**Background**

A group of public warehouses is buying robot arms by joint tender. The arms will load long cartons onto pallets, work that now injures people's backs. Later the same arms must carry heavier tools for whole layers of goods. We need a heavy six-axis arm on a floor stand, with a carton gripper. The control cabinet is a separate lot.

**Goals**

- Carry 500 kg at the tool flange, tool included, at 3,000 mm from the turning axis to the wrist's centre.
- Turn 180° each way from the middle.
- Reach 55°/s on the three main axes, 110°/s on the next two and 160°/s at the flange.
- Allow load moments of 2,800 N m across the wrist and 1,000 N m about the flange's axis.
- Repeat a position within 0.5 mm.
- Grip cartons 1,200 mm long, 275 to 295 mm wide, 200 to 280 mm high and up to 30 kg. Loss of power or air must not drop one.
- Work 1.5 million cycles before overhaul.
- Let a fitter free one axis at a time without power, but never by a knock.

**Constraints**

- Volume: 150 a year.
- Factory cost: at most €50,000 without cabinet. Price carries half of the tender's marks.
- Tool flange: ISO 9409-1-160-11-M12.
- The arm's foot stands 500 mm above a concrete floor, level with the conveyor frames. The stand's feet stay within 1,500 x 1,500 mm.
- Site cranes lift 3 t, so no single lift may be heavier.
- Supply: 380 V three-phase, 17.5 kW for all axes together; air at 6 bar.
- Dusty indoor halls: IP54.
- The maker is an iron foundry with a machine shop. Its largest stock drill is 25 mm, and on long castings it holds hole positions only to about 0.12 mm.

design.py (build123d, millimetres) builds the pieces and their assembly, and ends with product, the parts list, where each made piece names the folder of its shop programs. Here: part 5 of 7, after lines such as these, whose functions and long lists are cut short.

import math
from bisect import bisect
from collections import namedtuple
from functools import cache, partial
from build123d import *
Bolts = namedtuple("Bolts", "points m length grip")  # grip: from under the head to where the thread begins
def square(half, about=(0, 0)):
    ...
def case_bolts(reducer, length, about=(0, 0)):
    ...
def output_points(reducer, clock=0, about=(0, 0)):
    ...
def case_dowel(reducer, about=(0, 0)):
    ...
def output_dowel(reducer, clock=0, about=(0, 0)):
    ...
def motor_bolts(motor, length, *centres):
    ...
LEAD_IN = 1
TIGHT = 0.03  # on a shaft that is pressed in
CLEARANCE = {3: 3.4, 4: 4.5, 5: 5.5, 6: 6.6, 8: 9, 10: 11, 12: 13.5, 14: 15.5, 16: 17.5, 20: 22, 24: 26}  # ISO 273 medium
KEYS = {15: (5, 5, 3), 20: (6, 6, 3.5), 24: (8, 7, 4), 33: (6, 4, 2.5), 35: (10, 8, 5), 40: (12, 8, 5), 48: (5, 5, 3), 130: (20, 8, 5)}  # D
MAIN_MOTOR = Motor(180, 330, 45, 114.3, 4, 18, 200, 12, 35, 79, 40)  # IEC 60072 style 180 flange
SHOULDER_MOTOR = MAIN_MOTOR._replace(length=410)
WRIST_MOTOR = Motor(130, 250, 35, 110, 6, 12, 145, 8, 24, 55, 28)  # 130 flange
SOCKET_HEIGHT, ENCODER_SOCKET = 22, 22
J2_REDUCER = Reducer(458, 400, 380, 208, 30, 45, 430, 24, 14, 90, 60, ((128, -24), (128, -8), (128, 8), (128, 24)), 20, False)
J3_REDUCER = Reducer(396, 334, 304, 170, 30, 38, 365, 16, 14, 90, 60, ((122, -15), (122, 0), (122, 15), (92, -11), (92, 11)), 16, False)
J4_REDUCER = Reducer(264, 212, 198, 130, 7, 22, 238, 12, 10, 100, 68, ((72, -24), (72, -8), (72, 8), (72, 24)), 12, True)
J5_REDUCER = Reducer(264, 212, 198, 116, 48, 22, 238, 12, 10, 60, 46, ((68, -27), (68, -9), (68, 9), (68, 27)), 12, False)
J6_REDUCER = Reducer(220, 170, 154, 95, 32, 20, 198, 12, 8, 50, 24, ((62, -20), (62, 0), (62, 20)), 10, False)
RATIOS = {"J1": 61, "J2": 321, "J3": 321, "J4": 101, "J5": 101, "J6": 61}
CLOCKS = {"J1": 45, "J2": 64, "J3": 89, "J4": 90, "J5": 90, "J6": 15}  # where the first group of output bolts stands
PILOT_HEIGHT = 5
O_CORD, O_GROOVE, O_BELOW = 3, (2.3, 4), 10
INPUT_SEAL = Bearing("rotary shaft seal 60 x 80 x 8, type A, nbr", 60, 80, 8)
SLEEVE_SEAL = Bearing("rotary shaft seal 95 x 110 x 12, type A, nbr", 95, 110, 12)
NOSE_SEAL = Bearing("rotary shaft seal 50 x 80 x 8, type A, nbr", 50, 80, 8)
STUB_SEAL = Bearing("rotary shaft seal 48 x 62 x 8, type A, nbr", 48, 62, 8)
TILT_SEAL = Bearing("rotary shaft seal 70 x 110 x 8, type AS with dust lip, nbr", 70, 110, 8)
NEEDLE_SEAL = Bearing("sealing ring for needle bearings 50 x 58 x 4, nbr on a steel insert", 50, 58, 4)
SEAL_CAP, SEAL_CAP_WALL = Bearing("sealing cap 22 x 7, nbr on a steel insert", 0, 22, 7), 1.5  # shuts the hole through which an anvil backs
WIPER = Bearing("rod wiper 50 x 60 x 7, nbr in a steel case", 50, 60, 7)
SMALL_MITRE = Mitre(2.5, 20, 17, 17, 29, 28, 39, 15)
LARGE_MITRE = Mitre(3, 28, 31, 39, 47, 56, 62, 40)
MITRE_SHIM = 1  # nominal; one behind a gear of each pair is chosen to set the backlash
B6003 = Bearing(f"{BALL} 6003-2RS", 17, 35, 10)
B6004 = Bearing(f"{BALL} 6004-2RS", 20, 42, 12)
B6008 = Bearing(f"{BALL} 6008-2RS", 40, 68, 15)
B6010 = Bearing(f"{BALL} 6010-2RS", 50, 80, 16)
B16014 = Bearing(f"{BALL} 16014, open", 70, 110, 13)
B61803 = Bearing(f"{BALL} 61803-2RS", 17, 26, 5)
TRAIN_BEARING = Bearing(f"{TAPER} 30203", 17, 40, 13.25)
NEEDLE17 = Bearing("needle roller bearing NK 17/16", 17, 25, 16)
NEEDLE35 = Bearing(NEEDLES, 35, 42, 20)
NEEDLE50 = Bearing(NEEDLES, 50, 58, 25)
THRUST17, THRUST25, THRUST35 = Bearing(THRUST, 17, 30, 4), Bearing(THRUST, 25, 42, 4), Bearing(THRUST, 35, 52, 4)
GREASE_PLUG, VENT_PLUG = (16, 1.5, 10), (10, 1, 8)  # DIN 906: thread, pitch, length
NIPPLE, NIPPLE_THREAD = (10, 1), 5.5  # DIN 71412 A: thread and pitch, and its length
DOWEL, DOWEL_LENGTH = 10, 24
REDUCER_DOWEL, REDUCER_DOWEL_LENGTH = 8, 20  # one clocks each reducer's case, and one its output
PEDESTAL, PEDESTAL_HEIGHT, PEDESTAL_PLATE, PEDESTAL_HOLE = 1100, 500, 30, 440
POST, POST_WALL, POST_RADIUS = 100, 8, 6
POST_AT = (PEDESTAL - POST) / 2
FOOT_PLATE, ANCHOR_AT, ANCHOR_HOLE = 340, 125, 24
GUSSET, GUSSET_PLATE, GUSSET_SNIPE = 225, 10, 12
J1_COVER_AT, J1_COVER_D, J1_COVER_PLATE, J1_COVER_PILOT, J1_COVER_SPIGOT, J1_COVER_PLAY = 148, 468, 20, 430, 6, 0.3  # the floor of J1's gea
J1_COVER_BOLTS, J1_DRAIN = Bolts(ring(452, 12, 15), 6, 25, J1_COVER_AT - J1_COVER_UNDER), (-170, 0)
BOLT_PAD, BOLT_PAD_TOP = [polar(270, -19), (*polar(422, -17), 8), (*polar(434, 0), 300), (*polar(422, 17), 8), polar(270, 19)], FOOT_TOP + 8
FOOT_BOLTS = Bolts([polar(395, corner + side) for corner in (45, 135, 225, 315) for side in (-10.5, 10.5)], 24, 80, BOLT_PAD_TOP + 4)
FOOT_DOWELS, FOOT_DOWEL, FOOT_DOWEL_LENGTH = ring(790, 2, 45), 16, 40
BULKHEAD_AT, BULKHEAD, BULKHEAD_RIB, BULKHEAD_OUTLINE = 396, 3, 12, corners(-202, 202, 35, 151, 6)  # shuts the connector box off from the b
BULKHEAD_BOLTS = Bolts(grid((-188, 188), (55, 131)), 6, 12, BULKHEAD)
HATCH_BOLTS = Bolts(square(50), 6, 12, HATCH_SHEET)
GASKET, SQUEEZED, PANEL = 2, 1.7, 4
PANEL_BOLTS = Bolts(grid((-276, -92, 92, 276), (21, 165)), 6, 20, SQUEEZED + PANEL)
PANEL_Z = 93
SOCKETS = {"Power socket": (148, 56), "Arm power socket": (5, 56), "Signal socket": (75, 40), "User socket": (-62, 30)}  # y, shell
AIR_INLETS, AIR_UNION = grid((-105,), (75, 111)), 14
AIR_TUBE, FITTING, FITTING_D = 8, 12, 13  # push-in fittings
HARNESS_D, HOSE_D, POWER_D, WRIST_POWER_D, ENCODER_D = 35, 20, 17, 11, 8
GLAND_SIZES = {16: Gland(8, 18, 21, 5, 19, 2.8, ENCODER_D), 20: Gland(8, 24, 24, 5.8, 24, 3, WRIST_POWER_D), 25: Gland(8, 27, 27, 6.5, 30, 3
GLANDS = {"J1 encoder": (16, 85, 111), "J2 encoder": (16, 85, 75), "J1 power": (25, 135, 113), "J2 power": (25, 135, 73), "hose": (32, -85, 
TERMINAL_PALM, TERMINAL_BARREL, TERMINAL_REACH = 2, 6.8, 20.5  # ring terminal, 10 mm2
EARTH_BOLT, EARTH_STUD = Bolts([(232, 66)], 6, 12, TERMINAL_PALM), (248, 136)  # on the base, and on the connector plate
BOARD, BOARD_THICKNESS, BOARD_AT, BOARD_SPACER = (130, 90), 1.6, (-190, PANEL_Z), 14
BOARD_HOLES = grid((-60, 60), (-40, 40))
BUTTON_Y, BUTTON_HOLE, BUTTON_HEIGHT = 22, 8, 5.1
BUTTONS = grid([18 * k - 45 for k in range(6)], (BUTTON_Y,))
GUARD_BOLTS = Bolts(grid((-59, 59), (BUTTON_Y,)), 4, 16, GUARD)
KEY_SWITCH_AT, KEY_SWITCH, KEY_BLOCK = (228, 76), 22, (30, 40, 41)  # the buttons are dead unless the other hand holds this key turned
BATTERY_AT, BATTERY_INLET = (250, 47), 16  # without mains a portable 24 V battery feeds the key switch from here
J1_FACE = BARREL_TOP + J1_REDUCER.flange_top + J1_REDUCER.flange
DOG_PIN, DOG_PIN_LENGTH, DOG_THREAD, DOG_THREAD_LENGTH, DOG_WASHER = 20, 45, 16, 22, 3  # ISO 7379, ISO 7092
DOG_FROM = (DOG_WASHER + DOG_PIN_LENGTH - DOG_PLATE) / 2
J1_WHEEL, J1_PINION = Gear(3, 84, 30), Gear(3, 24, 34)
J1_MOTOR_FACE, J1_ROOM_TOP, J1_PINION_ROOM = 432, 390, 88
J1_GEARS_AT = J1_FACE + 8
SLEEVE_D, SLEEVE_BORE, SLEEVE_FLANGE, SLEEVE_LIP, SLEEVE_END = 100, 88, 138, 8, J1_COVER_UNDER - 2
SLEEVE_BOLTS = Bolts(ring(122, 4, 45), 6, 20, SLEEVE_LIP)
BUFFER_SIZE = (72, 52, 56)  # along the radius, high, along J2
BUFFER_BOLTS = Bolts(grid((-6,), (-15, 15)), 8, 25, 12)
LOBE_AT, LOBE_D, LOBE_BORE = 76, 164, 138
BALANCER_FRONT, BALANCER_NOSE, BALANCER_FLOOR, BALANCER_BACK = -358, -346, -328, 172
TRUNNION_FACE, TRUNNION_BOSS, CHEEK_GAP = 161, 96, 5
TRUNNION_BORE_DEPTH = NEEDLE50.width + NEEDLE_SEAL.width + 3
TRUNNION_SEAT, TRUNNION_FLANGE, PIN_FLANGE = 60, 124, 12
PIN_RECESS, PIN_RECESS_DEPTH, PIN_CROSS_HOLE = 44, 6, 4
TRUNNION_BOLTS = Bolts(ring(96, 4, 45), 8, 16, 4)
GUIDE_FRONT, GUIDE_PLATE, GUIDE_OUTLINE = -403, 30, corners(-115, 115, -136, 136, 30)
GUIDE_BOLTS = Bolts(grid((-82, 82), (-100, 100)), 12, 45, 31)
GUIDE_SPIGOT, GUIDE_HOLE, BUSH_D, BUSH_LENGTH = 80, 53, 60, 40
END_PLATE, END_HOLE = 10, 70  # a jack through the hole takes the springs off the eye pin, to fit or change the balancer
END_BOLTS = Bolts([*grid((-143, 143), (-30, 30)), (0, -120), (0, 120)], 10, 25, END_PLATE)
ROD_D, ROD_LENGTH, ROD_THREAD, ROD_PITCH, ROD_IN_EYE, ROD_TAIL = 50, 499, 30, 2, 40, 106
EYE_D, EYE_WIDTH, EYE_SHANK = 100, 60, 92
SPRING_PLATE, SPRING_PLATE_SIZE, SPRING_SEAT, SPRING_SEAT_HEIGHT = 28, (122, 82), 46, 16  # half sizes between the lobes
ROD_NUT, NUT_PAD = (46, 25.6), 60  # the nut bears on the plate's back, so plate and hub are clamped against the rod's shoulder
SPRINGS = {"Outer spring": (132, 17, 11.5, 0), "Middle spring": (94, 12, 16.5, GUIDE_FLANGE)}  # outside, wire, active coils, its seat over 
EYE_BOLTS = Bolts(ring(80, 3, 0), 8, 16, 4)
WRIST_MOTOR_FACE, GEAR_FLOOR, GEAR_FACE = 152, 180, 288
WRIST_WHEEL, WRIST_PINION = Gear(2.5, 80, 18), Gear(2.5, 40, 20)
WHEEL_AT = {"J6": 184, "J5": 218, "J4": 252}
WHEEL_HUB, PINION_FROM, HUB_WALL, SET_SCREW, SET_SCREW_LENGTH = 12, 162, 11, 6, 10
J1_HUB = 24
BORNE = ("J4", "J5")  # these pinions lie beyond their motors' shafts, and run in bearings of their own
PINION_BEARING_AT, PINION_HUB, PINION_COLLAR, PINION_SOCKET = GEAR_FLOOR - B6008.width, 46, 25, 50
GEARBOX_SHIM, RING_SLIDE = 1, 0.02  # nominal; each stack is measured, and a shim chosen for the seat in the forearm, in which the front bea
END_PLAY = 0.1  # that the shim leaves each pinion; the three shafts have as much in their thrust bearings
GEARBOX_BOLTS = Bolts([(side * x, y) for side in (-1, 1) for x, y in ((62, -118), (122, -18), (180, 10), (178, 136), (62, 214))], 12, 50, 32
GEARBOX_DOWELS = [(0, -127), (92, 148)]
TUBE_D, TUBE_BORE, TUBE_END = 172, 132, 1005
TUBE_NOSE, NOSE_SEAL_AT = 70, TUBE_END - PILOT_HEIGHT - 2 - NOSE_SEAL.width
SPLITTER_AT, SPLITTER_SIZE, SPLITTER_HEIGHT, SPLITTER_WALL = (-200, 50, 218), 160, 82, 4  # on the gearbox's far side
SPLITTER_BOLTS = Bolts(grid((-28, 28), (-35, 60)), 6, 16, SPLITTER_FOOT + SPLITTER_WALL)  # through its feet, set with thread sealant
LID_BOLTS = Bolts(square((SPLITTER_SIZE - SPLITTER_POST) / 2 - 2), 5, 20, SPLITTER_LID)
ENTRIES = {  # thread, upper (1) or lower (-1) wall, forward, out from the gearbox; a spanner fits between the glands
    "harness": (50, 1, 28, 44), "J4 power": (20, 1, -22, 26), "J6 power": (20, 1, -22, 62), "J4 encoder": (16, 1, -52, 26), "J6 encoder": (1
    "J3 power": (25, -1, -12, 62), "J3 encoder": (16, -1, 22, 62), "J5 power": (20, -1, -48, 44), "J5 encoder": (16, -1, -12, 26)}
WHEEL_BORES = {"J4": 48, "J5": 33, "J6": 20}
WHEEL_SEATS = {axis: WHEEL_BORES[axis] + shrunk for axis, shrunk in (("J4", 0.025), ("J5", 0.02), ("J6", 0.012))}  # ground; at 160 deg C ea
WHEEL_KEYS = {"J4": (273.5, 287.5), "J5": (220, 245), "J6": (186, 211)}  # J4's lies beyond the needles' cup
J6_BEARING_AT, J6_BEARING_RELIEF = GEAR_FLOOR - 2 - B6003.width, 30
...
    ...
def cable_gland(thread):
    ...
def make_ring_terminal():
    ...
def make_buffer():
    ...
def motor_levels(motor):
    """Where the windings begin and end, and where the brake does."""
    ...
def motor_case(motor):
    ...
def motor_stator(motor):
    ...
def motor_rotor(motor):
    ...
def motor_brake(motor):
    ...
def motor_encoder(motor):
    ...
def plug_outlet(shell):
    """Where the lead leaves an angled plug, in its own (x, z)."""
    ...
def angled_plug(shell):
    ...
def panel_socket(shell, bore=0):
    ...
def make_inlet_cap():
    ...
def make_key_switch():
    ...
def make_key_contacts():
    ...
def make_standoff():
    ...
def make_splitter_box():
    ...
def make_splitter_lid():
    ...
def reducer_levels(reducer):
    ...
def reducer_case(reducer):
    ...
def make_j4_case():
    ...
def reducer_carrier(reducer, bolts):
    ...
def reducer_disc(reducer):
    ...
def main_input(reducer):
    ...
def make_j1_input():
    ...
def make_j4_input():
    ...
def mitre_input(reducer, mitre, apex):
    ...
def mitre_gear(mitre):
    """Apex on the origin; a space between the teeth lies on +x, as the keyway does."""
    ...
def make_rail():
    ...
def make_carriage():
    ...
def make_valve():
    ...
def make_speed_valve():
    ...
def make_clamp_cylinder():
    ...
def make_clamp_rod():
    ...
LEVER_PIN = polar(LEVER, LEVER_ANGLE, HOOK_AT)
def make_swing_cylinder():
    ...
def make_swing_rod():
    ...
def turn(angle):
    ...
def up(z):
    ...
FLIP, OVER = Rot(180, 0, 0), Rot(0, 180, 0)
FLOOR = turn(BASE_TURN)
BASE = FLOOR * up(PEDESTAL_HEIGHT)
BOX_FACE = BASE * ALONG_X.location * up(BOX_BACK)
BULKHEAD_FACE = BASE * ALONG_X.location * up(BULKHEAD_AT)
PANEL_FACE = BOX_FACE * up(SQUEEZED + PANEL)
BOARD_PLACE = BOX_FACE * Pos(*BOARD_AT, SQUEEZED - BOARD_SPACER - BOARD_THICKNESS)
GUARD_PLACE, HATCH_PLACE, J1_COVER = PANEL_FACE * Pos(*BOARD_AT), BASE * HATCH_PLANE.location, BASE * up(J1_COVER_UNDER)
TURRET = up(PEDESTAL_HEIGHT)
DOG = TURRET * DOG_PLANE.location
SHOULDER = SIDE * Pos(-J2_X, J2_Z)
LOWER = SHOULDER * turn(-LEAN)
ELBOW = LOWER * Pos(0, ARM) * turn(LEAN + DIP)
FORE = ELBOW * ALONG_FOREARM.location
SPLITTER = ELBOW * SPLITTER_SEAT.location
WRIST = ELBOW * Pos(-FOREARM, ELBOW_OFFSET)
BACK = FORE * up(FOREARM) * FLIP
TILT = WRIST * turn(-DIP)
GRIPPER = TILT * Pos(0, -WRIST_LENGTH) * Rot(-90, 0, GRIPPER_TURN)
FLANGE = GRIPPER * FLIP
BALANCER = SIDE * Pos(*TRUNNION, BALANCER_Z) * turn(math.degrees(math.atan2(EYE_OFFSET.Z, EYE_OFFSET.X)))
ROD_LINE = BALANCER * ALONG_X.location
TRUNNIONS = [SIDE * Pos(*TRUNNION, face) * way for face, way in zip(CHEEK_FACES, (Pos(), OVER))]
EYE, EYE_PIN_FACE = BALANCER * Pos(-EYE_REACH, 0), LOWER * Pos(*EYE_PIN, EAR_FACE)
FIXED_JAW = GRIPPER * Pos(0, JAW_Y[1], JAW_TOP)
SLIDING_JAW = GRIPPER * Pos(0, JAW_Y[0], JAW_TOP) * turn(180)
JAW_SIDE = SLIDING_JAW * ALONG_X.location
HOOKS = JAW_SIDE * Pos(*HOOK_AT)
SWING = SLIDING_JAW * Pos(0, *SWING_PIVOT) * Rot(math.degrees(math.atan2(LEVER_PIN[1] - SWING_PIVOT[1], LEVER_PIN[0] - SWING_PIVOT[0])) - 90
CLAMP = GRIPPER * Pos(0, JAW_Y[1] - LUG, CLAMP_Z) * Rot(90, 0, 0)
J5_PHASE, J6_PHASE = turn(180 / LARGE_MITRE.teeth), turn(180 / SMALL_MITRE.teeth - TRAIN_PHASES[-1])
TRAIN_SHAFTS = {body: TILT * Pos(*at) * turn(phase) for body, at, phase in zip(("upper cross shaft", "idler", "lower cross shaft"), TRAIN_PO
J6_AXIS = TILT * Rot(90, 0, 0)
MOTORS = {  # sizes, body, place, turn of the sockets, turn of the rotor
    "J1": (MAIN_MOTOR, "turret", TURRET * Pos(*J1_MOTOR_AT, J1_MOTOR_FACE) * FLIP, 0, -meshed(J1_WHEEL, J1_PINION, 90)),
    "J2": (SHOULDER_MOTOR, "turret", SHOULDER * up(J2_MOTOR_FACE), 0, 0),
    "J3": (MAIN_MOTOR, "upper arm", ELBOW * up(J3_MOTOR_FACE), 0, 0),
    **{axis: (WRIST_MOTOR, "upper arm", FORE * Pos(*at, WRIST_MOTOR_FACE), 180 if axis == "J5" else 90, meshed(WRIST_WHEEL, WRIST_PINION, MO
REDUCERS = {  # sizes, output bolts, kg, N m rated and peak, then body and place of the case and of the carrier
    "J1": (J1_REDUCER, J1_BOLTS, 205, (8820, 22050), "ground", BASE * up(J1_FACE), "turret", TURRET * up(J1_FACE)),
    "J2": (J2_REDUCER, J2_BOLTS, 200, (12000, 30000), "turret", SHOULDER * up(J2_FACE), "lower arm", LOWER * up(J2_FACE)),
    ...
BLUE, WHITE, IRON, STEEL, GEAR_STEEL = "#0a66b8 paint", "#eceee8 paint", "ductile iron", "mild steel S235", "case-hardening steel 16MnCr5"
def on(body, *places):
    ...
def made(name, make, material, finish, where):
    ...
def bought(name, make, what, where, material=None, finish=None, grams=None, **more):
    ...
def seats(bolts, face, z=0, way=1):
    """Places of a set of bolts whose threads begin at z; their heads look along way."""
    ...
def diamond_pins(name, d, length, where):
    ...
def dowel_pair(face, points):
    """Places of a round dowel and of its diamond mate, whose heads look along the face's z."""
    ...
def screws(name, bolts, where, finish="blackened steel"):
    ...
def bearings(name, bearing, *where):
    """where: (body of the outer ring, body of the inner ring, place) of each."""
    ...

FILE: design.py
def seals(name, sizes, grams, where):
    bought(name, partial(shaft_seal, sizes), sizes.name, where, "rubber NBR", "black rubber", grams)


def shims(name, bore, outside, thickness, where):
    bought(name, partial(tube, outside - 0.1, bore + 0.1, thickness), f"shim ring DIN 988 {bore} x {outside} x {thickness}", where, "spring steel", "bright steel")


QUARTERS = [FLOOR * turn(90 * k) for k in range(4)]
BEAM_UNDER = PEDESTAL_HEIGHT - PEDESTAL_PLATE - POST
made("Pedestal top", make_pedestal_top, STEEL, WHITE, on("ground", BASE * up(-PEDESTAL_PLATE)))
made("Pedestal leg", make_pedestal_leg, STEEL, WHITE, on("ground", *(q * Pos(POST_AT, POST_AT, PEDESTAL_PLATE) for q in QUARTERS)))
made("Pedestal beam", make_pedestal_beam, STEEL, WHITE, on("ground", *(q * Pos(POST_AT, POST / 2 - POST_AT, BEAM_UNDER + POST / 2) * Rot(-90, 0, 0) for q in QUARTERS)))
made("Foot plate", make_foot_plate, STEEL, WHITE, on("ground", *(q * Pos(POST_AT, POST_AT) for q in QUARTERS)))
made("Gusset", make_gusset, STEEL, WHITE, on("ground", *(q * Pos(POST_AT, 0, BEAM_UNDER) * turn(way) * Pos(POST / 2 - POST_AT, GUSSET_PLATE / 2) * Rot(90, 0, 0) for q in QUARTERS for way in (-90, 90))))
bought("Anchor", make_anchor, "wedge anchor M20 with nut and washer", on("ground", *(q * Pos(*at) for q in QUARTERS for at in square(ANCHOR_AT, (POST_AT, POST_AT))[1:])), "steel", "zinc steel")

made("Base", make_base, IRON, BLUE, on("ground", BASE))
bought("Foot dowel", partial(dowel, FOOT_DOWEL, FOOT_DOWEL_LENGTH), f"ISO2338 {FOOT_DOWEL}x{FOOT_DOWEL_LENGTH}", on("ground", *(BASE * Pos(*at, -FOOT_DOWEL_LENGTH / 2) for at in FOOT_DOWELS)))
bought("Foot washer", partial(tube, 44, 25, 4), "ISO7089 M24", on("ground", *(BASE * Pos(*at, BOLT_PAD_TOP) for at in FOOT_BOLTS.points)), finish="blackened steel")
bought("Foot bolt", make_foot_bolt, f"ISO4017 M{FOOT_BOLTS.m}x{FOOT_BOLTS.length}", on("ground", *seats(FOOT_BOLTS, BASE)), finish="blackened steel")
made("Bulkhead", make_bulkhead, STEEL, "zinc steel", on("ground", BULKHEAD_FACE))
screws("Bulkhead screw", BULKHEAD_BOLTS, on("ground", *seats(BULKHEAD_BOLTS, BULKHEAD_FACE)), "zinc steel")
GLAND_PLACES = [  # thread, body, place, wall
    *((thread, "ground", BULKHEAD_FACE * Pos(*at) * FLIP, BULKHEAD) for thread, *at in GLANDS.values()),
    *((thread, "upper arm", SPLITTER * ENTRY_PLANES[lead].location, SPLITTER_WALL) for lead, (thread, *_) in ENTRIES.items())]
for thread, gland in GLAND_SIZES.items():
    places = [rest for size, *rest in GLAND_PLACES if size == thread]
    bought(f"Gland M{thread}", partial(cable_gland, thread), f"cable gland M{thread} x 1.5 with strain relief, IP68", [(body, place) for body, place, _ in places], "brass", "nickel")
    bought(f"Gland nut M{thread}", partial(nut, thread, 1.5, gland.nut_flats, gland.nut), f"gland lock nut M{thread} x 1.5", [(body, place * FLIP * up(wall)) for body, place, wall in places], "brass", "nickel")
EARTHS = [BULKHEAD_FACE * Pos(*EARTH_BOLT.points[0]) * turn(90), BOX_FACE * Pos(*EARTH_STUD, SQUEEZED) * OVER]
bought("Earth terminal", make_ring_terminal, "ring terminal M6 for 10 mm2, on bare metal", on("ground", *EARTHS), "copper", "nickel")
screws("Earth screw", EARTH_BOLT, on("ground", *seats(EARTH_BOLT, BULKHEAD_FACE), PANEL_FACE * Pos(*EARTH_STUD)), "zinc steel")
bought("Earth nut", partial(nut, 6, 1, 10, 5.2), "ISO4032 M6", on("ground", EARTHS[1] * up(TERMINAL_PALM)), finish="zinc steel")
made("Box gasket", make_box_gasket, "rubber NBR", "black rubber", on("ground", BOX_FACE))
made("Connector plate", make_connector_plate, STEEL, BLUE, on("ground", BOX_FACE * up(SQUEEZED)))
screws("Plate screw", PANEL_BOLTS, on("ground", *seats(PANEL_BOLTS, BOX_FACE)))
for (name, (y, shell)), what in zip(SOCKETS.items(), ("J1 and J2 motor power, 7 poles, 600 V 80 A", "J3 to J6 motor power, 13 poles, 600 V 46 A", "encoders and brakes, 48 poles, 60 V 10 A", "user signals, 24 poles, 60 V 3 A")):
    bought(name, partial(panel_socket, shell), f"round keyed panel connector M{shell}, {what}", on("ground", PANEL_FACE * Pos(y, PANEL_Z)), "aluminium", "nickel")
    bought(f"{name} nut", partial(nut, shell, 1.5, shell + 8, 6), f"panel nut M{shell} x 1.5", on("ground", PANEL_FACE * Pos(y, PANEL_Z)), "brass", "nickel")
bought("Air union", partial(panel_socket, AIR_UNION, 6), f"push-in bulkhead union for {AIR_TUBE} mm tube", on("ground", *(PANEL_FACE * Pos(*at) for at in AIR_INLETS)), "brass", "nickel")
bought("Air union nut", partial(nut, AIR_UNION, 1.5, 19, 6), f"panel nut M{AIR_UNION} x 1.5", on("ground", *(PANEL_FACE * Pos(*at) for at in AIR_INLETS)), "brass", "nickel")
bought("Battery inlet", partial(panel_socket, BATTERY_INLET), f"round keyed panel connector M{BATTERY_INLET}, 24 V battery, 2 poles, 60 V 10 A", on("ground", PANEL_FACE * Pos(*BATTERY_AT)), "aluminium", "nickel")
bought("Battery inlet nut", partial(nut, BATTERY_INLET, 1.5, BATTERY_INLET + 8, 6), f"panel nut M{BATTERY_INLET} x 1.5", on("ground", PANEL_FACE * Pos(*BATTERY_AT)), "brass", "nickel")
bought("Inlet cap", make_inlet_cap, f"sealing screw cap for a panel connector M{BATTERY_INLET}", on("ground", PANEL_FACE * Pos(*BATTERY_AT, 22)), "aluminium", "nickel")
bought("Button boot", make_button_boot, f"snap-in sealing boot with plunger, for a hole of {BUTTON_HOLE}", on("ground", *(BOX_FACE * Pos(*at, SQUEEZED) for at in moved_by(BUTTONS, BOARD_AT))), "silicone", "black rubber")
bought("Standoff", make_standoff, f"hexagon standoff M3 x {BOARD_SPACER}, male and female", on("ground", *(BOX_FACE * Pos(*at, SQUEEZED) * FLIP for at in BOARD_POSTS)), "brass", "nickel")
made("Brake board", make_brake_board, "FR4", "green", on("ground", BOARD_PLACE))
screws("Board screw", Bolts(BOARD_HOLES, 3, 6, 0), on("ground", *(BOARD_PLACE * Pos(*at) * FLIP for at in BOARD_HOLES)), "zinc steel")
made("Button guard", make_button_guard, "aluminium 6061-T6", BLUE, on("ground", GUARD_PLACE))
screws("Guard screw", GUARD_BOLTS, on("ground", *seats(GUARD_BOLTS, GUARD_PLACE)))
KEY_UNIT = f"key switch {KEY_SWITCH} mm with spring return, one make contact, 24 V DC 10 A, IP65"
bought("Key switch", make_key_switch, KEY_UNIT, on("ground", PANEL_FACE * Pos(*KEY_SWITCH_AT)), "zinc", "chrome", 60)
bought("Key contacts", make_key_contacts, KEY_UNIT, on("ground", BOX_FACE * Pos(*KEY_SWITCH_AT, SQUEEZED) * FLIP), "PA6", "black plastic", 45)
made("Hatch", make_hatch, STEEL, BLUE, on("ground", HATCH_PLACE))
screws("Hatch screw", HATCH_BOLTS, on("ground", *seats(HATCH_BOLTS, HATCH_PLACE)), "zinc steel")
made("J1 cover", make_j1_cover, "aluminium 6061-T6", "aluminium", on("ground", J1_COVER))
screws("J1 cover screw", J1_COVER_BOLTS, on("ground", *seats(J1_COVER_BOLTS, BASE, J1_COVER_AT, -1)))

made("Turret", make_turret, IRON, BLUE, on("turret", TURRET))
made("Cable sleeve", make_cable_sleeve, STEEL, "blackened steel", on("turret", TURRET * up(J1_MOTOR_FACE)))
bought("Sleeve grommet", make_sleeve_grommet, f"rubber edge bush for a tube of {SLEEVE_BORE}", on("turret", TURRET * up(J1_MOTOR_FACE + SLEEVE_LIP), TURRET * up(SLEEVE_END) * FLIP), "rubber", "black rubber")
screws("Sleeve screw", SLEEVE_BOLTS, on("turret", *seats(SLEEVE_BOLTS, TURRET, J1_MOTOR_FACE)))
made("J1 wheel", make_j1_wheel, GEAR_STEEL, "ground steel", on("J1 input", TURRET * up(J1_GEARS_AT)))
bought("Buffer", make_buffer, "polyurethane stop buffer {} x {} x {} on a steel foot".format(*BUFFER_SIZE), on("turret", TURRET * BUFFER_PLANE.location), "polyurethane", "#d8d49a plastic", 540)
screws("Buffer screw", BUFFER_BOLTS, on("turret", *seats(BUFFER_BOLTS, TURRET * BUFFER_PLANE.location)))
made("Stop dog", make_stop_dog, "structural steel S355", BLUE, on("stop dog", DOG * up(DOG_FROM)))
bought("Dog washer", partial(tube, 34, DOG_PIN + 1, DOG_WASHER), f"plain washer ISO 7092 {DOG_PIN}", on("turret", DOG), "steel", "blackened steel")
bought("Dog pin", make_dog_pin, f"shoulder screw ISO 7379 {DOG_PIN} x {DOG_PIN_LENGTH}, M{DOG_THREAD}", on("turret", DOG), "steel", "blackened steel")
made("Lower arm", make_lower_arm, IRON, BLUE, on("lower arm", LOWER))
made("Elbow housing", make_elbow_housing, IRON, BLUE, on("upper arm", ELBOW))
made("Forearm", make_forearm, IRON, BLUE, on("upper arm", FORE))
screws("Forearm screw", GEARBOX_BOLTS, on("upper arm", *seats(GEARBOX_BOLTS, FORE, GEAR_FACE)), BLUE)
ROUND_DOWELS, DIAMOND_DOWELS = map(list, zip(on("upper arm", *dowel_pair(FORE * up(GEAR_FACE), GEARBOX_DOWELS)), on("tilt", *dowel_pair(TILT * up(SIDE_PAD_FACE) * OVER, SIDE_DOWELS))))
bought("Dowel", partial(dowel, DOWEL, DOWEL_LENGTH), f"ISO2338 {DOWEL}x{DOWEL_LENGTH}", ROUND_DOWELS)
diamond_pins("Diamond dowel", DOWEL, DOWEL_LENGTH, DIAMOND_DOWELS)
seals("Input seal", INPUT_SEAL, 35, on("turret", SHOULDER * up(J2_MOTOR_FACE + 10)) + on("upper arm", ELBOW * up(J3_MOTOR_FACE + 10)))
seals("Sleeve seal", SLEEVE_SEAL, 55, on("ground", J1_COVER * up(J1_COVER_PLATE - SLEEVE_SEAL.width)))
seals("Nose seal", NOSE_SEAL, 45, on("upper arm", FORE * up(NOSE_SEAL_AT)))
seals("Stub seal", STUB_SEAL, 20, on("J4 shaft", FORE * up(TUBE_END + J4_REDUCER.length - STUB_SEAL.width)))
for name, plug, castings in (("Grease plug", GREASE_PLUG, (("turret", "turret", TURRET), ("elbow", "upper arm", ELBOW), ("J1 cover", "ground", J1_COVER))), ("Vent plug", VENT_PLUG, (("wrist", "wrist", WRIST), ("tilt", "tilt", TILT)))):
    bought(name, partial(taper_plug, *plug), f"taper plug DIN 906 M{plug[0]} x {plug[1]}, set with thread sealant",
           [(body, frame * Plane(origin=at, z_dir=out).location) for casting, body, frame in castings for at, out, _ in GREASE_WAYS[casting]], "steel", BLUE)

MOTOR_PLATES = {  # output, the brake's N m, kg
    MAIN_MOTOR: ("7.5 kW, 48 N m, 135 peak, 3000 rpm at most", 72, 46),
    SHOULDER_MOTOR: ("11 kW, 70 N m, 175 peak, 3000 rpm at most", 120, 58),
    WRIST_MOTOR: ("3 kW, 19 N m, 57 peak, 4000 rpm at most", 24, 16)}
PLUG_TURNS = {("J1", "power"): -90, ("J1", "encoder"): -90, ("J2", "power"): -90, ("J2", "encoder"): -90, ("J3", "power"): 90, ("J3", "encoder"): 90, ("J4", "encoder"): -90, ("J5", "power"): 90, ("J5", "encoder"): 90, ("J6", "encoder"): 0}
PLUGS = {}  # where each motor's two leads begin
for axis, (motor, body, place, sockets, phase) in MOTORS.items():
    output, brake, kg = MOTOR_PLATES[motor]
    what = f"AC servo motor {motor.frame} frame, 400 V {output}, with shaft seal, 24 V brake of {brake} N m and absolute encoder"
    case = place * turn(sockets)
    bought(f"{axis} motor case", partial(motor_case, motor), what, on(body, case), "aluminium", "#1c1d1c paint", 280 * kg)
    bought(f"{axis} motor stator", partial(motor_stator, motor), what, on(body, case), "electrical steel and copper", "copper", 345 * kg)
    bought(f"{axis} motor brake", partial(motor_brake, motor), what, on(body, case), "steel", "zinc steel", 105 * kg)
    bought(f"{axis} motor encoder", partial(motor_encoder, motor), what, on(body, case), "aluminium", "black plastic", 20 * kg)
    bought(f"{axis} motor rotor", partial(motor_rotor, motor), what, on(f"{axis} rotor", place * turn(phase)), "steel", "ground steel", 250 * kg)
    for lead, shell, foot, z in (("power", motor.socket, motor.frame / 2, motor_levels(motor)[1] + motor.socket), ("encoder", ENCODER_SOCKET, motor.frame / 3, -motor.length - motor.cap / 2)):
        plug = case * Pos(foot + SOCKET_HEIGHT, 0, z) * Rot(0, 90, 0) * turn(PLUG_TURNS.get((axis, lead), 180))
        bought(f"{axis} {lead} plug", partial(angled_plug, shell), f"angled keyed {lead} plug, shell {shell}", on(body, plug), "aluminium", "#1c1d1c paint")
        PLUGS[axis, lead] = plug * Pos(plug_outlet(shell)[0], 0, plug_outlet(shell)[1]) * Rot(0, 90, 0)
    screws(f"{axis} motor screw", bolts := motor_bolts(motor, (WRIST_MOTOR_BOLTS if motor is WRIST_MOTOR else J1_MOTOR_BOLTS).length, (0, 0)), on(body, *seats(bolts, place, 0, -1)))

INPUTS = {
    "J1": (make_j1_input, "J1 input", TURRET * up(J1_FACE)),
    "J2": (partial(main_input, J2_REDUCER), "J2 rotor", REDUCERS["J2"][5]),
    "J3": (partial(main_input, J3_REDUCER), "J3 rotor", REDUCERS["J3"][5]),
    "J4": (make_j4_input, "J4 shaft", FORE * up(TUBE_END) * FLIP),
    "J5": (partial(mitre_input, J5_REDUCER, LARGE_MITRE, J5_FACE), "J5 input", REDUCERS["J5"][5] * J5_PHASE),
    "J6": (partial(mitre_input, J6_REDUCER, SMALL_MITRE, J6_FACE - TRAIN_POINTS[2][1]), "J6 input", REDUCERS["J6"][5] * J6_PHASE)}
CASE_BOLTS = {"J1": J1_CASE_BOLTS, "J2": J2_CASE_BOLTS, "J3": J3_CASE_BOLTS, "J4": J4_CASE_BOLTS, "J5": J5_CASE_BOLTS, "J6": J6_CASE_BOLTS}
REDUCER_DOWELS = []
for axis, (reducer, bolts, kg, (rated, peak), case_body, case, carrier_body, carrier) in REDUCERS.items():
    what, levels = f"{'hollow ' * reducer.through}cycloidal reducer {RATIOS[axis]} to 1, {rated} N m, {peak} peak, flange {reducer.flange_d}, with main bearing and output seal", reducer_levels(reducer)
    carrier, seat = carrier * turn(CLOCKS[axis]), -reducer.flange_top - reducer.flange
    bought(f"{axis} reducer case", make_j4_case if axis == "J4" else partial(reducer_case, reducer), what, on(case_body, case), "steel", BLUE, 210 * kg)
    bought(f"{axis} reducer carrier", partial(reducer_carrier, reducer, bolts), what, on(carrier_body, carrier), "steel", "blackened steel", 580 * kg)
    bought(f"{axis} reducer disc", partial(reducer_disc, reducer), what, on(carrier_body, carrier * up(levels[2]), carrier * up(levels[0]) * FLIP), "bearing steel 100Cr6", "ground steel", 80 * kg)
    bought(f"{axis} reducer input", INPUTS[axis][0], what, on(*INPUTS[axis][1:]), "steel", "ground steel")
    bought(f"{axis} O-ring", partial(o_ring, reducer), f"ORING {reducer.body_d - 2 * O_GROOVE[0]:g}x{O_CORD}", on(case_body, case * up(seat - O_BELOW)), "rubber NBR", "black rubber")
    screws(f"{axis} case screw", CASE_BOLTS[axis], on(case_body, *seats(case_bolts(reducer, 0), case, seat)), BLUE)
    screws(f"{axis} output screw", bolts, on(carrier_body, *seats(bolts._replace(points=output_points(reducer)), carrier, 0, -1 if reducer.through else 1)), BLUE if axis in ("J2", "J3") else "blackened steel")
    shank = (FLIP if axis == "J4" else Pos()) * up(-REDUCER_DOWEL_LENGTH / 2)  # J4's end shield covers its carrier's back, so that dowel's shank is pressed into the forearm
    REDUCER_DOWELS += [(case_body, case * Pos(*case_dowel(reducer), seat + REDUCER_DOWEL_LENGTH / 2) * FLIP * turn(90)), (carrier_body, carrier * Pos(*output_dowel(reducer)) * shank)]
diamond_pins("Reducer dowel", REDUCER_DOWEL, REDUCER_DOWEL_LENGTH, REDUCER_DOWELS)
CAP_MOUTHS = [(body, place * up(PILOT_HEIGHT) * FLIP) for *_, body, place in (REDUCERS["J5"], REDUCERS["J6"])]
bought("Seal cap", make_seal_cap, SEAL_CAP.name, [(body, mouth * up(LEAD_IN)) for body, mouth in CAP_MOUTHS], "rubber NBR", "black rubber", 4)

made("Balancer housing", make_balancer_housing, IRON, BLUE, on("balancer", BALANCER))
made("Rod guide", make_rod_guide, IRON, BLUE, on("balancer", ROD_LINE))
screws("Guide screw", GUIDE_BOLTS, on("balancer", *seats(GUIDE_BOLTS, ROD_LINE, BALANCER_FRONT, -1)), BLUE)
bought("Guide bush", partial(tube, BUSH_D + 2 * TIGHT, ROD_D + 0.06, BUSH_LENGTH), f"sintered bronze bush {ROD_D} x {BUSH_D} x {BUSH_LENGTH}", on("balancer", ROD_LINE * up(BALANCER_FRONT + 8 - BUSH_LENGTH)), "sintered bronze", "bronze")
made("End plate", make_end_plate, STEEL, BLUE, on("balancer", ROD_LINE * up(BALANCER_BACK)))

screws("End screw", END_BOLTS, on("balancer", *seats(END_BOLTS, ROD_LINE, BALANCER_BACK)), BLUE)
bought("End plug", make_end_plug, f"domed rubber hole plug {END_HOLE}", on("balancer", ROD_LINE * up(BALANCER_BACK)), "rubber", "black rubber")
for (name, (*_, seat)), make in zip(SPRINGS.items(), (make_outer_spring, make_middle_spring)):
    made(name, make, "spring steel", "black paint", on("balancer", *(ROD_LINE * Pos(*at, BALANCER_FLOOR + seat) for at in square(LOBE_AT))))
made("Spring guide", make_spring_guide, "acetal (POM)", "white plastic", on("balancer", *(ROD_LINE * Pos(*at, BALANCER_FLOOR) for at in square(LOBE_AT))))
seals("Rod wiper", WIPER, 15, on("balancer", ROD_LINE * up(GUIDE_FRONT + WIPER.width + 1) * FLIP))
made("Balancer rod", make_balancer_rod, "hardened shaft steel", "ground steel", on("rod", ROD_LINE * up(EYE_SHANK - EYE_REACH)))
made("Rod eye", make_rod_eye, "steel C45", BLUE, on("rod", EYE * up(-EYE_WIDTH / 2)))
made("Spring plate", make_spring_plate, IRON, "grey paint", on("rod", ROD_LINE * up(SPRING_PLATE_AT)))
bought("Rod nut", partial(nut, ROD_THREAD, ROD_PITCH, *ROD_NUT), f"hexagon nut ISO 8673 M{ROD_THREAD} x {ROD_PITCH}", on("rod", ROD_LINE * up(SPRING_PLATE_AT + SPRING_PLATE)), "steel", "blackened steel")
made("Trunnion pin", make_trunnion_pin, GEAR_STEEL, BLUE, on("turret", *TRUNNIONS))
screws("Trunnion screw", TRUNNION_BOLTS, on("turret", *(p for face in TRUNNIONS for p in seats(TRUNNION_BOLTS, face))), BLUE)
made("Eye pin", make_eye_pin, GEAR_STEEL, BLUE, on("lower arm", EYE_PIN_FACE))
screws("Eye screw", EYE_BOLTS, on("lower arm", *seats(EYE_BOLTS, EYE_PIN_FACE)), BLUE)
bearings("Trunnion bearing", NEEDLE50, *(("balancer", "turret", BALANCER * way * up(TRUNNION_FACE - TRUNNION_BORE_DEPTH + 1)) for way in (Pos(), OVER)))
bearings("Eye bearing", NEEDLE50, *(("rod", "lower arm", EYE * way * up(EYE_WIDTH / 2 - NEEDLE_SEAL.width - NEEDLE50.width)) for way in (Pos(), OVER)))
seals("Needle seal", NEEDLE_SEAL, 5, [(body, place * way * up(z) * FLIP) for body, place, z in (("balancer", BALANCER, TRUNNION_FACE - LEAD_IN), ("rod", EYE, EYE_WIDTH / 2)) for way in (Pos(), OVER)])
bought("Grease nipple", make_nipple, f"grease nipple DIN 71412 A M{NIPPLE[0]} x {NIPPLE[1]}", [(body, face * up(PIN_FLANGE - PIN_RECESS_DEPTH)) for body, face in on("turret", *TRUNNIONS) + on("lower arm", EYE_PIN_FACE)], "steel", "zinc steel")

SET_SCREWS = []
for axis, make, hub_at in (("J1", make_j1_pinion, J1_MOTOR_FACE - J1_GEARS_AT - J1_WHEEL.width - 2 - J1_HUB), ("J6", make_j6_pinion, PINION_FROM - WRIST_MOTOR_FACE)):
    motor, _, place, _, phase = MOTORS[axis]
    made(f"{axis} pinion", make, GEAR_STEEL, "ground steel", on(f"{axis} rotor", place * turn(phase) * up(hub_at)))
    SET_SCREWS += on(f"{axis} rotor", place * turn(phase) * Pos(-motor.shaft / 2 - SET_SCREW_LENGTH, 0, hub_at + HUB_WALL) * Rot(0, -90, 0))
PINIONS = {f"{axis} rotor": FORE * Pos(*WRIST_MOTORS_AT[axis]) * turn(MOTORS[axis][4]) for axis in BORNE}
for axis, make, where in zip(BORNE, (make_j4_pinion, make_j5_pinion), PINIONS.items()):
    made(f"{axis} pinion", make, GEAR_STEEL, "ground steel", [where])
bearings("Rear pinion bearing", B6008, *(("upper arm", body, place * up(PINION_BEARING_AT)) for body, place in PINIONS.items()))
bearings("Front pinion bearing", B6004, *(("upper arm", body, place * up(GEAR_FACE)) for body, place in PINIONS.items()))
for axis, wheel, shaft in (("J4", make_j4_wheel, make_j4_shaft), ("J5", make_j5_wheel, make_j5_shaft), ("J6", make_j6_wheel, make_j6_shaft)):
    made(f"{axis} wheel", wheel, GEAR_STEEL, "ground steel", on(f"{axis} shaft", FORE * up(WHEEL_AT[axis])))
    made(f"{axis} shaft", shaft, "alloy steel 42CrMo4", "bright steel", on(f"{axis} shaft", FORE))
    bore, (start, end) = WHEEL_BORES[axis], WHEEL_KEYS[axis]
    bought(f"{axis} key", partial(key, bore, start, end), f"parallel key DIN 6885 A {KEYS[bore][0]} x {KEYS[bore][1]} x {end - start:g}", on(f"{axis} shaft", FORE * up(start)), "steel C45", "bright steel")
    SET_SCREWS += on(f"{axis} shaft", FORE * Pos(-WHEEL_SEATS[axis] / 2 - SET_SCREW_LENGTH, 0, WHEEL_AT[axis] + WRIST_WHEEL.width + WHEEL_HUB / 2) * Rot(0, -90, 0))
bought("Set screw", partial(set_screw, SET_SCREW, SET_SCREW_LENGTH), f"ISO4026 M{SET_SCREW}x{SET_SCREW_LENGTH}", SET_SCREWS)
bearings("J4 shaft bearing", B6010, ("upper arm", "J4 shaft", FORE * up(GEAR_FACE)))
shims("Shaft shim", 63, B6010.outside, GEARBOX_SHIM, on("upper arm", FORE * up(GEAR_FACE + B6010.width)))
shims("Pinion shim", 30, B6004.outside, GEARBOX_SHIM, on("upper arm", *(FORE * Pos(*at, GEAR_FACE + B6004.width + END_PLAY) for at in BORNE_AT)))
bearings("J5 shaft bearing", NEEDLE35, ("J4 shaft", "J5 shaft", FORE * up(WHEEL_AT["J4"] + 1)))
bearings("J6 shaft bearing", B6003, ("upper arm", "J6 shaft", FORE * up(J6_BEARING_AT)))
bearings("Rear thrust bearing", THRUST25, ("J6 shaft", "J5 shaft", FORE * up(WHEEL_AT["J5"] - THRUST25.width)))
bearings("Front thrust bearing", THRUST35, ("J5 shaft", "J4 shaft", FORE * up(WHEEL_AT["J4"] - THRUST35.width)))

made("Wrist housing", make_wrist_housing, IRON, BLUE, on("wrist", WRIST))
made("Cartridge", make_cartridge, "steel C45", "blackened steel", on("wrist", BACK))
screws("Cartridge screw", CARTRIDGE_BOLTS, on("wrist", *seats(CARTRIDGE_BOLTS, BACK, CONE_FLOOR)))
made("J5 stub", make_j5_stub, "alloy steel 42CrMo4", "bright steel", on("J5 shaft", BACK))
made("J6 stub", make_j6_stub, "alloy steel 42CrMo4", "bright steel", on("J6 shaft", BACK))
bearings("J5 stub bearing", B6010, *(("wrist", "J5 shaft", BACK * up(z)) for z in STUB_BEARINGS))
bought("Stub circlip", make_circlip, f"shaft circlip DIN 471 {B6010.bore} x {CIRCLIP}, groove {CIRCLIP_GROOVE} x {CIRCLIP_SLOT}", on("J5 shaft", BACK * up(CONE_FLOOR + CIRCLIP_SLOT - CIRCLIP)), "spring steel", "blackened steel", 10)
bearings("J6 stub bearing", B61803, ("J5 shaft", "J6 shaft", BACK * up(CORE_BEARING_AT)))
bearings("J6 stub needles", NEEDLE17, ("J5 shaft", "J6 shaft", BACK * up(STUB_NOSE)))
bearings("J6 stub thrust bearing", THRUST17, ("J6 shaft", "J5 shaft", BACK * up(CORE_THRUST_AT)))
LARGE_MITRES = on("J5 shaft", BACK) + on("J5 input", WRIST * OVER * J5_PHASE)
SMALL_MITRES = on("J6 shaft", BACK) + [(body, TRAIN_SHAFTS[body]) for body in ("upper cross shaft", "lower cross shaft")] + on("J6 input", J6_AXIS * up(-TRAIN_POINTS[2][1]) * J6_PHASE)
for name, mitre, where in (("Large mitre", LARGE_MITRE, LARGE_MITRES), ("Small mitre", SMALL_MITRE, SMALL_MITRES)):
    bought(name, partial(mitre_gear, mitre), f"mitre gear, hardened and lapped, module {mitre.module}, {mitre.teeth} teeth", where, "steel", "ground steel")
shims("Large shim", LARGE_MITRE.bore, 50, MITRE_SHIM, [(body, place * up(LARGE_MITRE.mount - MITRE_SHIM)) for body, place in LARGE_MITRES[:1]])
shims("Small shim", SMALL_MITRE.bore, 21, MITRE_SHIM, [(body, place * up(SMALL_MITRE.mount - MITRE_SHIM)) for body, place in SMALL_MITRES[1:3]])
bought("Large key", partial(key, LARGE_MITRE.bore, *STUB_KEY), "parallel key DIN 6885 A 12 x 8 x 16", on("J5 shaft", BACK * up(STUB_KEY[0])), "steel C45", "bright steel")
bought("Small key", partial(key, SMALL_MITRE.bore, *CORE_KEY), "parallel key DIN 6885 A 5 x 5 x 14",
       on("J6 shaft", BACK * up(CORE_KEY[0])) + [(body, TRAIN_SHAFTS[body] * up(CORE_KEY[0])) for body in ("upper cross shaft", "lower cross shaft")] + [(body, place * up(TRAIN_KEY[0])) for body, place in TRAIN_SHAFTS.items()], "steel C45", "bright steel")
made("Tilt housing", make_tilt_housing, IRON, BLUE, on("tilt", TILT))
bearings("Tilt bearing", B16014, ("wrist", "tilt", WRIST * up(SPIGOT_TIP)))
seals("Tilt seal", TILT_SEAL, 75, on("wrist", WRIST * up(HEAD_FACE - LEAD_IN) * FLIP))
made("Cross shaft", make_cross_shaft, "alloy steel 42CrMo4", "bright steel", [(body, TRAIN_SHAFTS[body]) for body in ("upper cross shaft", "lower cross shaft")])
made("Idler shaft", make_idler_shaft, "alloy steel 42CrMo4", "bright steel", on("idler", TRAIN_SHAFTS["idler"]))
made("Train gear", make_train_gear, GEAR_STEEL, "ground steel", [(body, place * up(TRAIN_AT)) for body, place in TRAIN_SHAFTS.items()])
bearings("Train bearing", TRAIN_BEARING, *(("tilt", body, place * seat) for body, place in TRAIN_SHAFTS.items() for seat in (up(IDLER_BEARING if body == "idler" else CROSS_BEARING), up(TRAIN_WALL - TRAIN_SHIM) * FLIP)))
shims("Train shim", 28, TRAIN_BEARING.outside, TRAIN_SHIM, on("tilt", *(TILT * Pos(*at, TRAIN_WALL - TRAIN_SHIM) for at in TRAIN_POINTS)))
made("Bearing retainer", make_bearing_retainer, STEEL, "blackened steel", on("tilt", TILT * up(TRAIN_WALL)))
screws("Retainer screw", RETAINER_BOLTS, on("tilt", *seats(RETAINER_BOLTS, TILT, TRAIN_WALL)))
made("Wrist gasket", make_wrist_gasket, "rubber NBR", "black rubber", on("tilt", TILT * up(CASE_FACE)))
made("Wrist cover", make_wrist_cover, "aluminium 6061-T6", BLUE, on("tilt", TILT * up(CASE_FACE + SQUEEZED)))
screws("Cover screw", COVER_BOLTS, on("tilt", *seats(COVER_BOLTS, TILT, CASE_FACE)))
screws("Cover plug", Bolts(COVER_JACKS, 6, 6, 0), on("tilt", *(TILT * Pos(*at, CASE_FACE + SQUEEZED + COVER) for at in COVER_JACKS)), BLUE)
made("Side arm", make_side_arm, IRON, BLUE, on("tilt", TILT))
screws("Side screw", SIDE_BOLTS, on("tilt", *seats(SIDE_BOLTS, TILT, SIDE_PAD_FACE, -1)))
made("Side cap", make_side_cap, "aluminium 6061-T6", BLUE, on("tilt", TILT * up(J5_FACE - SIDE_ARM - CAP)))
screws("Cap screw", CAP_BOLTS, on("tilt", *seats(CAP_BOLTS, TILT, J5_FACE - SIDE_ARM, -1)))
made("Tool flange", make_tool_flange, "alloy steel 42CrMo4", BLUE, on("flange", FLANGE))

BRACKETS = [(body, frame * BRACKET_SEATS[seat].location) for body, frame, seat in (("turret", TURRET, "turret"), ("lower arm", LOWER, "arm"), ("upper arm", ELBOW, "elbow"))]
made("Harness bracket", make_harness_bracket, STEEL, BLUE, BRACKETS)
screws("Bracket screw", BRACKET_BOLTS, [(body, place) for body, seat in BRACKETS for place in seats(BRACKET_BOLTS, seat)], "zinc steel")
GROMMETS = [(body, seat * ALONG_X.location * Pos(0, BRACKET_EYE) * turn(angle)) for (body, seat), angle in zip(BRACKETS, (0, 180, 180))]
bought("Grommet", make_grommet, f"slit rubber grommet {BRACKET_HOLE}, a cable clamp for {HARNESS_D} and {HOSE_D}", GROMMETS, "rubber", "black rubber")
bought("Splitter box", make_splitter_box, f"die-cast terminal box {SPLITTER_SIZE} x {SPLITTER_SIZE} x 90, IP66, drilled for its glands, with two-tier terminals for 48 cores, 600 V 46 A, and an earth bar", on("upper arm", SPLITTER), "aluminium", BLUE, 1400)
screws("Splitter screw", SPLITTER_BOLTS, on("upper arm", *seats(SPLITTER_BOLTS, SPLITTER)), "zinc steel")
bought("Splitter lid", make_splitter_lid, f"lid {SPLITTER_SIZE} x {SPLITTER_SIZE} of the terminal box, with its gasket", on("upper arm", SPLITTER * up(SPLITTER_HEIGHT)), "aluminium", BLUE, 320)
screws("Lid screw", LID_BOLTS, on("upper arm", *seats(LID_BOLTS, SPLITTER, SPLITTER_HEIGHT)), "zinc steel")
CLIPS = {seat: (body, frame * CLIP_SEATS[seat].location) for body, frame, seat in (("turret", TURRET, "turret"), ("upper arm", FORE, "forearm"), ("flange", GRIPPER, "gripper"))}
for name, d, where in (("Lead clip", LEAD_CLIP, [CLIPS["turret"]]), ("Hose clip", HOSE_D, [CLIPS["forearm"], CLIPS["gripper"]])):
    bought(name, partial(p_clip, d), f"rubber-lined cable clamp DIN 3016, {d} x {CLIP_WIDTH}", where, "steel", "black rubber", round(1.2 * d))
screws("Clip screw", CLIP_BOLT, [(body, *seats(CLIP_BOLT, seat)) for body, seat in (CLIPS["turret"], CLIPS["forearm"])], "zinc steel")
bought("Clip post", partial(tube, 12, CLEARANCE[POST_BOLT.m], CLIP_POST), f"steel spacer M{POST_BOLT.m}, 12 x {CLIP_POST}", on("flange", GRIPPER * Pos(*POST_CLIP_AT)), "steel", "zinc steel")
screws("Post screw", POST_BOLT, on("flange", *seats(POST_BOLT, GRIPPER * Pos(*POST_CLIP_AT))), "zinc steel")
TIES = [(body, {"turret": TURRET, "lower arm": LOWER, "upper arm": ELBOW}[body] * Plane(origin=at, x_dir=Vector(way).cross(Vector(across)).cross(Vector(way)), z_dir=way).location) for body, at, way, across in TIE_PLACES]

ALUMINIUM, SHEET_ALUMINIUM, ANODISED, JAW_PAINT = "aluminium 6061-T6", "aluminium 5052-H32", "anodised aluminium", "#dfe3e4 paint"
BEAM_SIDES = [(GRIPPER * ALONG_X.location, side * BEAM_SIDE, side) for side in (-1, 1)]
BEAM_ENDS = [GRIPPER * Pos(0, y, BEAM_Z) * way for y, way in zip(BEAM_Y, (Rot(90, 0, 0), Rot(-90, 0, 0)))]
HANGERS = [GRIPPER * Pos(x, y, FRAME_Z + PROFILE / 2) for x in (-BEAM_X, BEAM_X) for y in FRAME_Y]
JAW_BEAMS = [GRIPPER * Pos(-FRAME_LENGTH / 2, y, FRAME_Z) * Rot(0, 90, 0) for y in FRAME_Y]
RAILS = [GRIPPER * Pos(x, 0, FRAME_Z - PROFILE / 2) * OVER for x in (-RAIL_X, RAIL_X)]
VALVE_SEATS = [GRIPPER * Pos(*at, -ADAPTOR) for at in VALVES]
SPEED_SEAT = GRIPPER * Plane(origin=(SPEED_VALVE_X, FRAME_Y[0] - PROFILE / 2, FRAME_Z - SLOT_AT), x_dir=(0, 0, -1), z_dir=(0, -1, 0)).location
SENSOR = SLIDING_JAW * ALONG_Y.location * Pos(*SENSOR_AT[::-1], JAW_SHEET)
JAWS = (("sliding jaw", SLIDING_JAW), ("flange", FIXED_JAW))
made("Adaptor plate", make_adaptor_plate, ALUMINIUM, ANODISED, on("flange", GRIPPER * up(-ADAPTOR)))
made("Pilot ring", make_pilot_ring, "steel C45", "blackened steel", on("flange", GRIPPER))
bought("Tool dowel", partial(dowel, TOOL_DOWEL, DOWEL_LENGTH), f"ISO2338 {TOOL_DOWEL}x{DOWEL_LENGTH}", on("flange", GRIPPER * Pos(TOOL_CIRCLE / 2, 0, TOOL_DOWEL - DOWEL_LENGTH)))
screws("Tool screw", TOOL_BOLTS, on("flange", *seats(TOOL_BOLTS, FLANGE)))
made("Main beam", make_main_beam, "aluminium 6063-T6", ANODISED, on("flange", *(GRIPPER * Pos(x, BEAM_Y[0], BEAM_Z) * Rot(-90, 0, 0) for x in (-BEAM_X, BEAM_X))))
made("Jaw beam", make_jaw_beam, "aluminium 6063-T6", ANODISED, on("flange", *JAW_BEAMS))
made("Tie beam", make_tie_beam, "aluminium 6063-T6", ANODISED, on("flange", *(GRIPPER * Pos(x, FRAME_Y[0] + PROFILE / 2, FRAME_Z) * Rot(-90, 0, 0) for x in (-TIE_X, TIE_X))))
made("Side plate", make_side_plate, ALUMINIUM, ANODISED, on("flange", *(face * up(z - GRIP_PLATE * (side < 0)) for face, z, side in BEAM_SIDES)))
screws("Edge screw", EDGE_BOLTS, on("flange", *(p for side in BEAM_SIDES for p in seats(EDGE_BOLTS, *side))), "zinc steel")
screws("Slot screw", SLOT_BOLTS, on("flange", *(p for side in BEAM_SIDES for p in seats(SLOT_BOLTS, *side))), "zinc steel")
made("Beam end plate", make_beam_end_plate, ALUMINIUM, ANODISED, on("flange", *BEAM_ENDS))
screws("Beam end screw", BEAM_END_BOLTS, on("flange", *(p for end in BEAM_ENDS for p in seats(BEAM_END_BOLTS, end))), "zinc steel")
made("Hanger plate", make_hanger_plate, ALUMINIUM, "black anodised aluminium", on("flange", *HANGERS))
screws("Hanger screw", HANGER_UP, on("flange", *(p for h in HANGERS for p in seats(HANGER_UP, h, HANGER, -1)), *(p for h in HANGERS for p in seats(HANGER_DOWN, h))), "zinc steel")
screws("Tie screw", TIE_BOLTS, on("flange", *(p for beam, way in zip(JAW_BEAMS, (-1, 1)) for x in (-TIE_X, TIE_X) for p in seats(TIE_BOLTS, beam * ALONG_Y.location * Pos(FRAME_LENGTH / 2 + x, 0), -way * PROFILE / 2, way))), "zinc steel")
for name, m, places in (("Side nut", 8, [p for side in BEAM_SIDES for p in seats(SLOT_BOLTS._replace(grip=0), *side)]),
                        ("Upper nut", 8, [p * turn(90) for h in HANGERS for p in seats(HANGER_UP._replace(grip=0), h, HANGER, -1)]),
                        ("Lower nut", 8, [p for h in HANGERS for p in seats(HANGER_DOWN._replace(grip=0), h)] + seats(SEAT_BOLTS._replace(grip=0), FIXED_JAW, RAIL_HEIGHT, -1)),
                        ("Rail nut", 5, [p * turn(90) for rail in RAILS for p in seats(RAIL_BOLTS._replace(grip=0), rail)]),
                        ("Valve nut", 5, [p * turn(90) for seat in VALVE_SEATS for p in seats(box_bolts(VALVE_SIZE)._replace(grip=0), seat)]),
                        ("Speed valve nut", 5, [p * turn(90) for p in seats(box_bolts(SPEED_VALVE)._replace(grip=0), SPEED_SEAT)])):
    bought(name, partial(slot_nut, m), f"T-slot nut M{m} for slot 10", on("flange", *places), "steel", "zinc steel")
GUIDE = "profile rail and carriage 20, flanged, 280 long, 17.8 kN"
bought("Rail", make_rail, GUIDE, on("flange", *RAILS), "bearing steel", "ground steel", 620)
bought("Carriage", make_carriage, GUIDE, on("sliding jaw", *(rail * Pos(0, JAW_Y[0] - JAW_SLIDE) for rail in RAILS)), "bearing steel", "blackened steel", 400)
screws("Rail screw", RAIL_BOLTS, on("flange", *(p for rail in RAILS for p in seats(RAIL_BOLTS, rail))))
made("Sliding jaw", make_sliding_jaw, SHEET_ALUMINIUM, JAW_PAINT, on(*JAWS[0]))
made("Fixed jaw", make_fixed_jaw, SHEET_ALUMINIUM, JAW_PAINT, on(*JAWS[1]))
made("Jaw rib", make_jaw_rib, SHEET_ALUMINIUM, JAW_PAINT, [(body, place * ALONG_X.location * up(x - JAW_SHEET / 2)) for body, place in JAWS for x in (-JAW_RIB_X, JAW_RIB_X)])
made("Jaw gusset", make_jaw_gusset, SHEET_ALUMINIUM, JAW_PAINT, [(body, place * ALONG_X.location * up(x - JAW_SHEET / 2)) for body, place in JAWS for x in (-JAW_GUSSET_X, JAW_GUSSET_X)])
made("Jaw lug", make_jaw_lug, SHEET_ALUMINIUM, JAW_PAINT, [(body, place * up(CLAMP_Z - JAW_TOP) * Rot(90, 0, 0)) for body, place in JAWS])
made("Swing ear", make_swing_ear, SHEET_ALUMINIUM, JAW_PAINT, on("sliding jaw", JAW_SIDE * up(-LEVER_PLATE / 2)))
screws("Carriage screw", CARRIAGE_BOLTS, on("sliding jaw", *seats(CARRIAGE_BOLTS, SLIDING_JAW, 0, -1)))
made("Jaw spacer", make_jaw_spacer, ALUMINIUM, ANODISED, on("flange", FIXED_JAW * ALONG_X.location))
screws("Spacer screw", SEAT_BOLTS, on("flange", *seats(SEAT_BOLTS, FIXED_JAW, RAIL_HEIGHT, -1)), "zinc steel")
CLAMP_UNIT, SWING_UNIT = "ISO air cylinder 50 x 80, 1178 N at 6 bar", "round air cylinder 40 x 80 with clevises, 754 N at 6 bar"
bought("Clamp cylinder", make_clamp_cylinder, CLAMP_UNIT, on("flange", CLAMP), "aluminium", ANODISED, 1050)
bought("Clamp rod", make_clamp_rod, CLAMP_UNIT, on("sliding jaw", CLAMP * up(CLAMP_OUT)), "steel", "chrome", 620)
screws("Cylinder screw", CLAMP_BOLTS, on("flange", *seats(CLAMP_BOLTS, CLAMP, 0, -1)), "zinc steel")
bought("Clamp nut", make_clamp_nut, "ISO10511 M16x1.5", on("sliding jaw", CLAMP * up(CLAMP_BODY + CLAMP_NOSE + CLAMP_OUT + LUG)))

BLOCKS = [SLIDING_JAW * ALONG_Y.location * Pos(HOOK_AT[1], x, JAW_SHEET) for x in HOOK_BLOCK_X]
made("Hook block", make_hook_block, "cast iron", "#3a3d40 paint", on("sliding jaw", *BLOCKS))
screws("Block screw", HOOK_BLOCK_BOLTS, on("sliding jaw", *(p for block in BLOCKS for p in seats(HOOK_BLOCK_BOLTS, block))), "zinc steel")
made("Hook shaft", make_hook_shaft, "stainless steel 304", "stainless steel", on("hooks", HOOKS))
made("Hook", make_hook, "stainless steel 304", "stainless steel", on("hooks", *(HOOKS * up(x) for x in HOOK_X)))
made("Hook lever", make_hook_lever, "stainless steel 304", "stainless steel", on("hooks", HOOKS * turn(LEVER_ANGLE) * up(-LEVER_PLATE / 2)))
bought("Swing cylinder", make_swing_cylinder, SWING_UNIT, on("swing cylinder", SWING), "stainless steel", "stainless steel", 620)
bought("Swing rod", make_swing_rod, SWING_UNIT, on("swing rod", SWING), "steel", "chrome", 280)
bought("Swing pin", partial(dowel, SWING_PIN, SWING_FORK), f"ISO2338 {SWING_PIN}x{SWING_FORK}", [(body, JAW_SIDE * Pos(*at, -SWING_FORK / 2)) for body, at in (("swing cylinder", SWING_PIVOT), ("swing rod", LEVER_PIN))])
bought("Valve", make_valve, "pneumatic solenoid valve 5/2 with spring return and inlet check, G1/8, 24 V DC 3 W", on("flange", *VALVE_SEATS), "aluminium", "black plastic", 220)
screws("Valve screw", box_bolts(VALVE_SIZE), on("flange", *(p for seat in VALVE_SEATS for p in seats(box_bolts(VALVE_SIZE), seat))), "zinc steel")
bought("Speed valve", make_speed_valve, "one-way flow control valve G1/4 with push-in fittings", on("flange", SPEED_SEAT), "aluminium", ANODISED, 300)
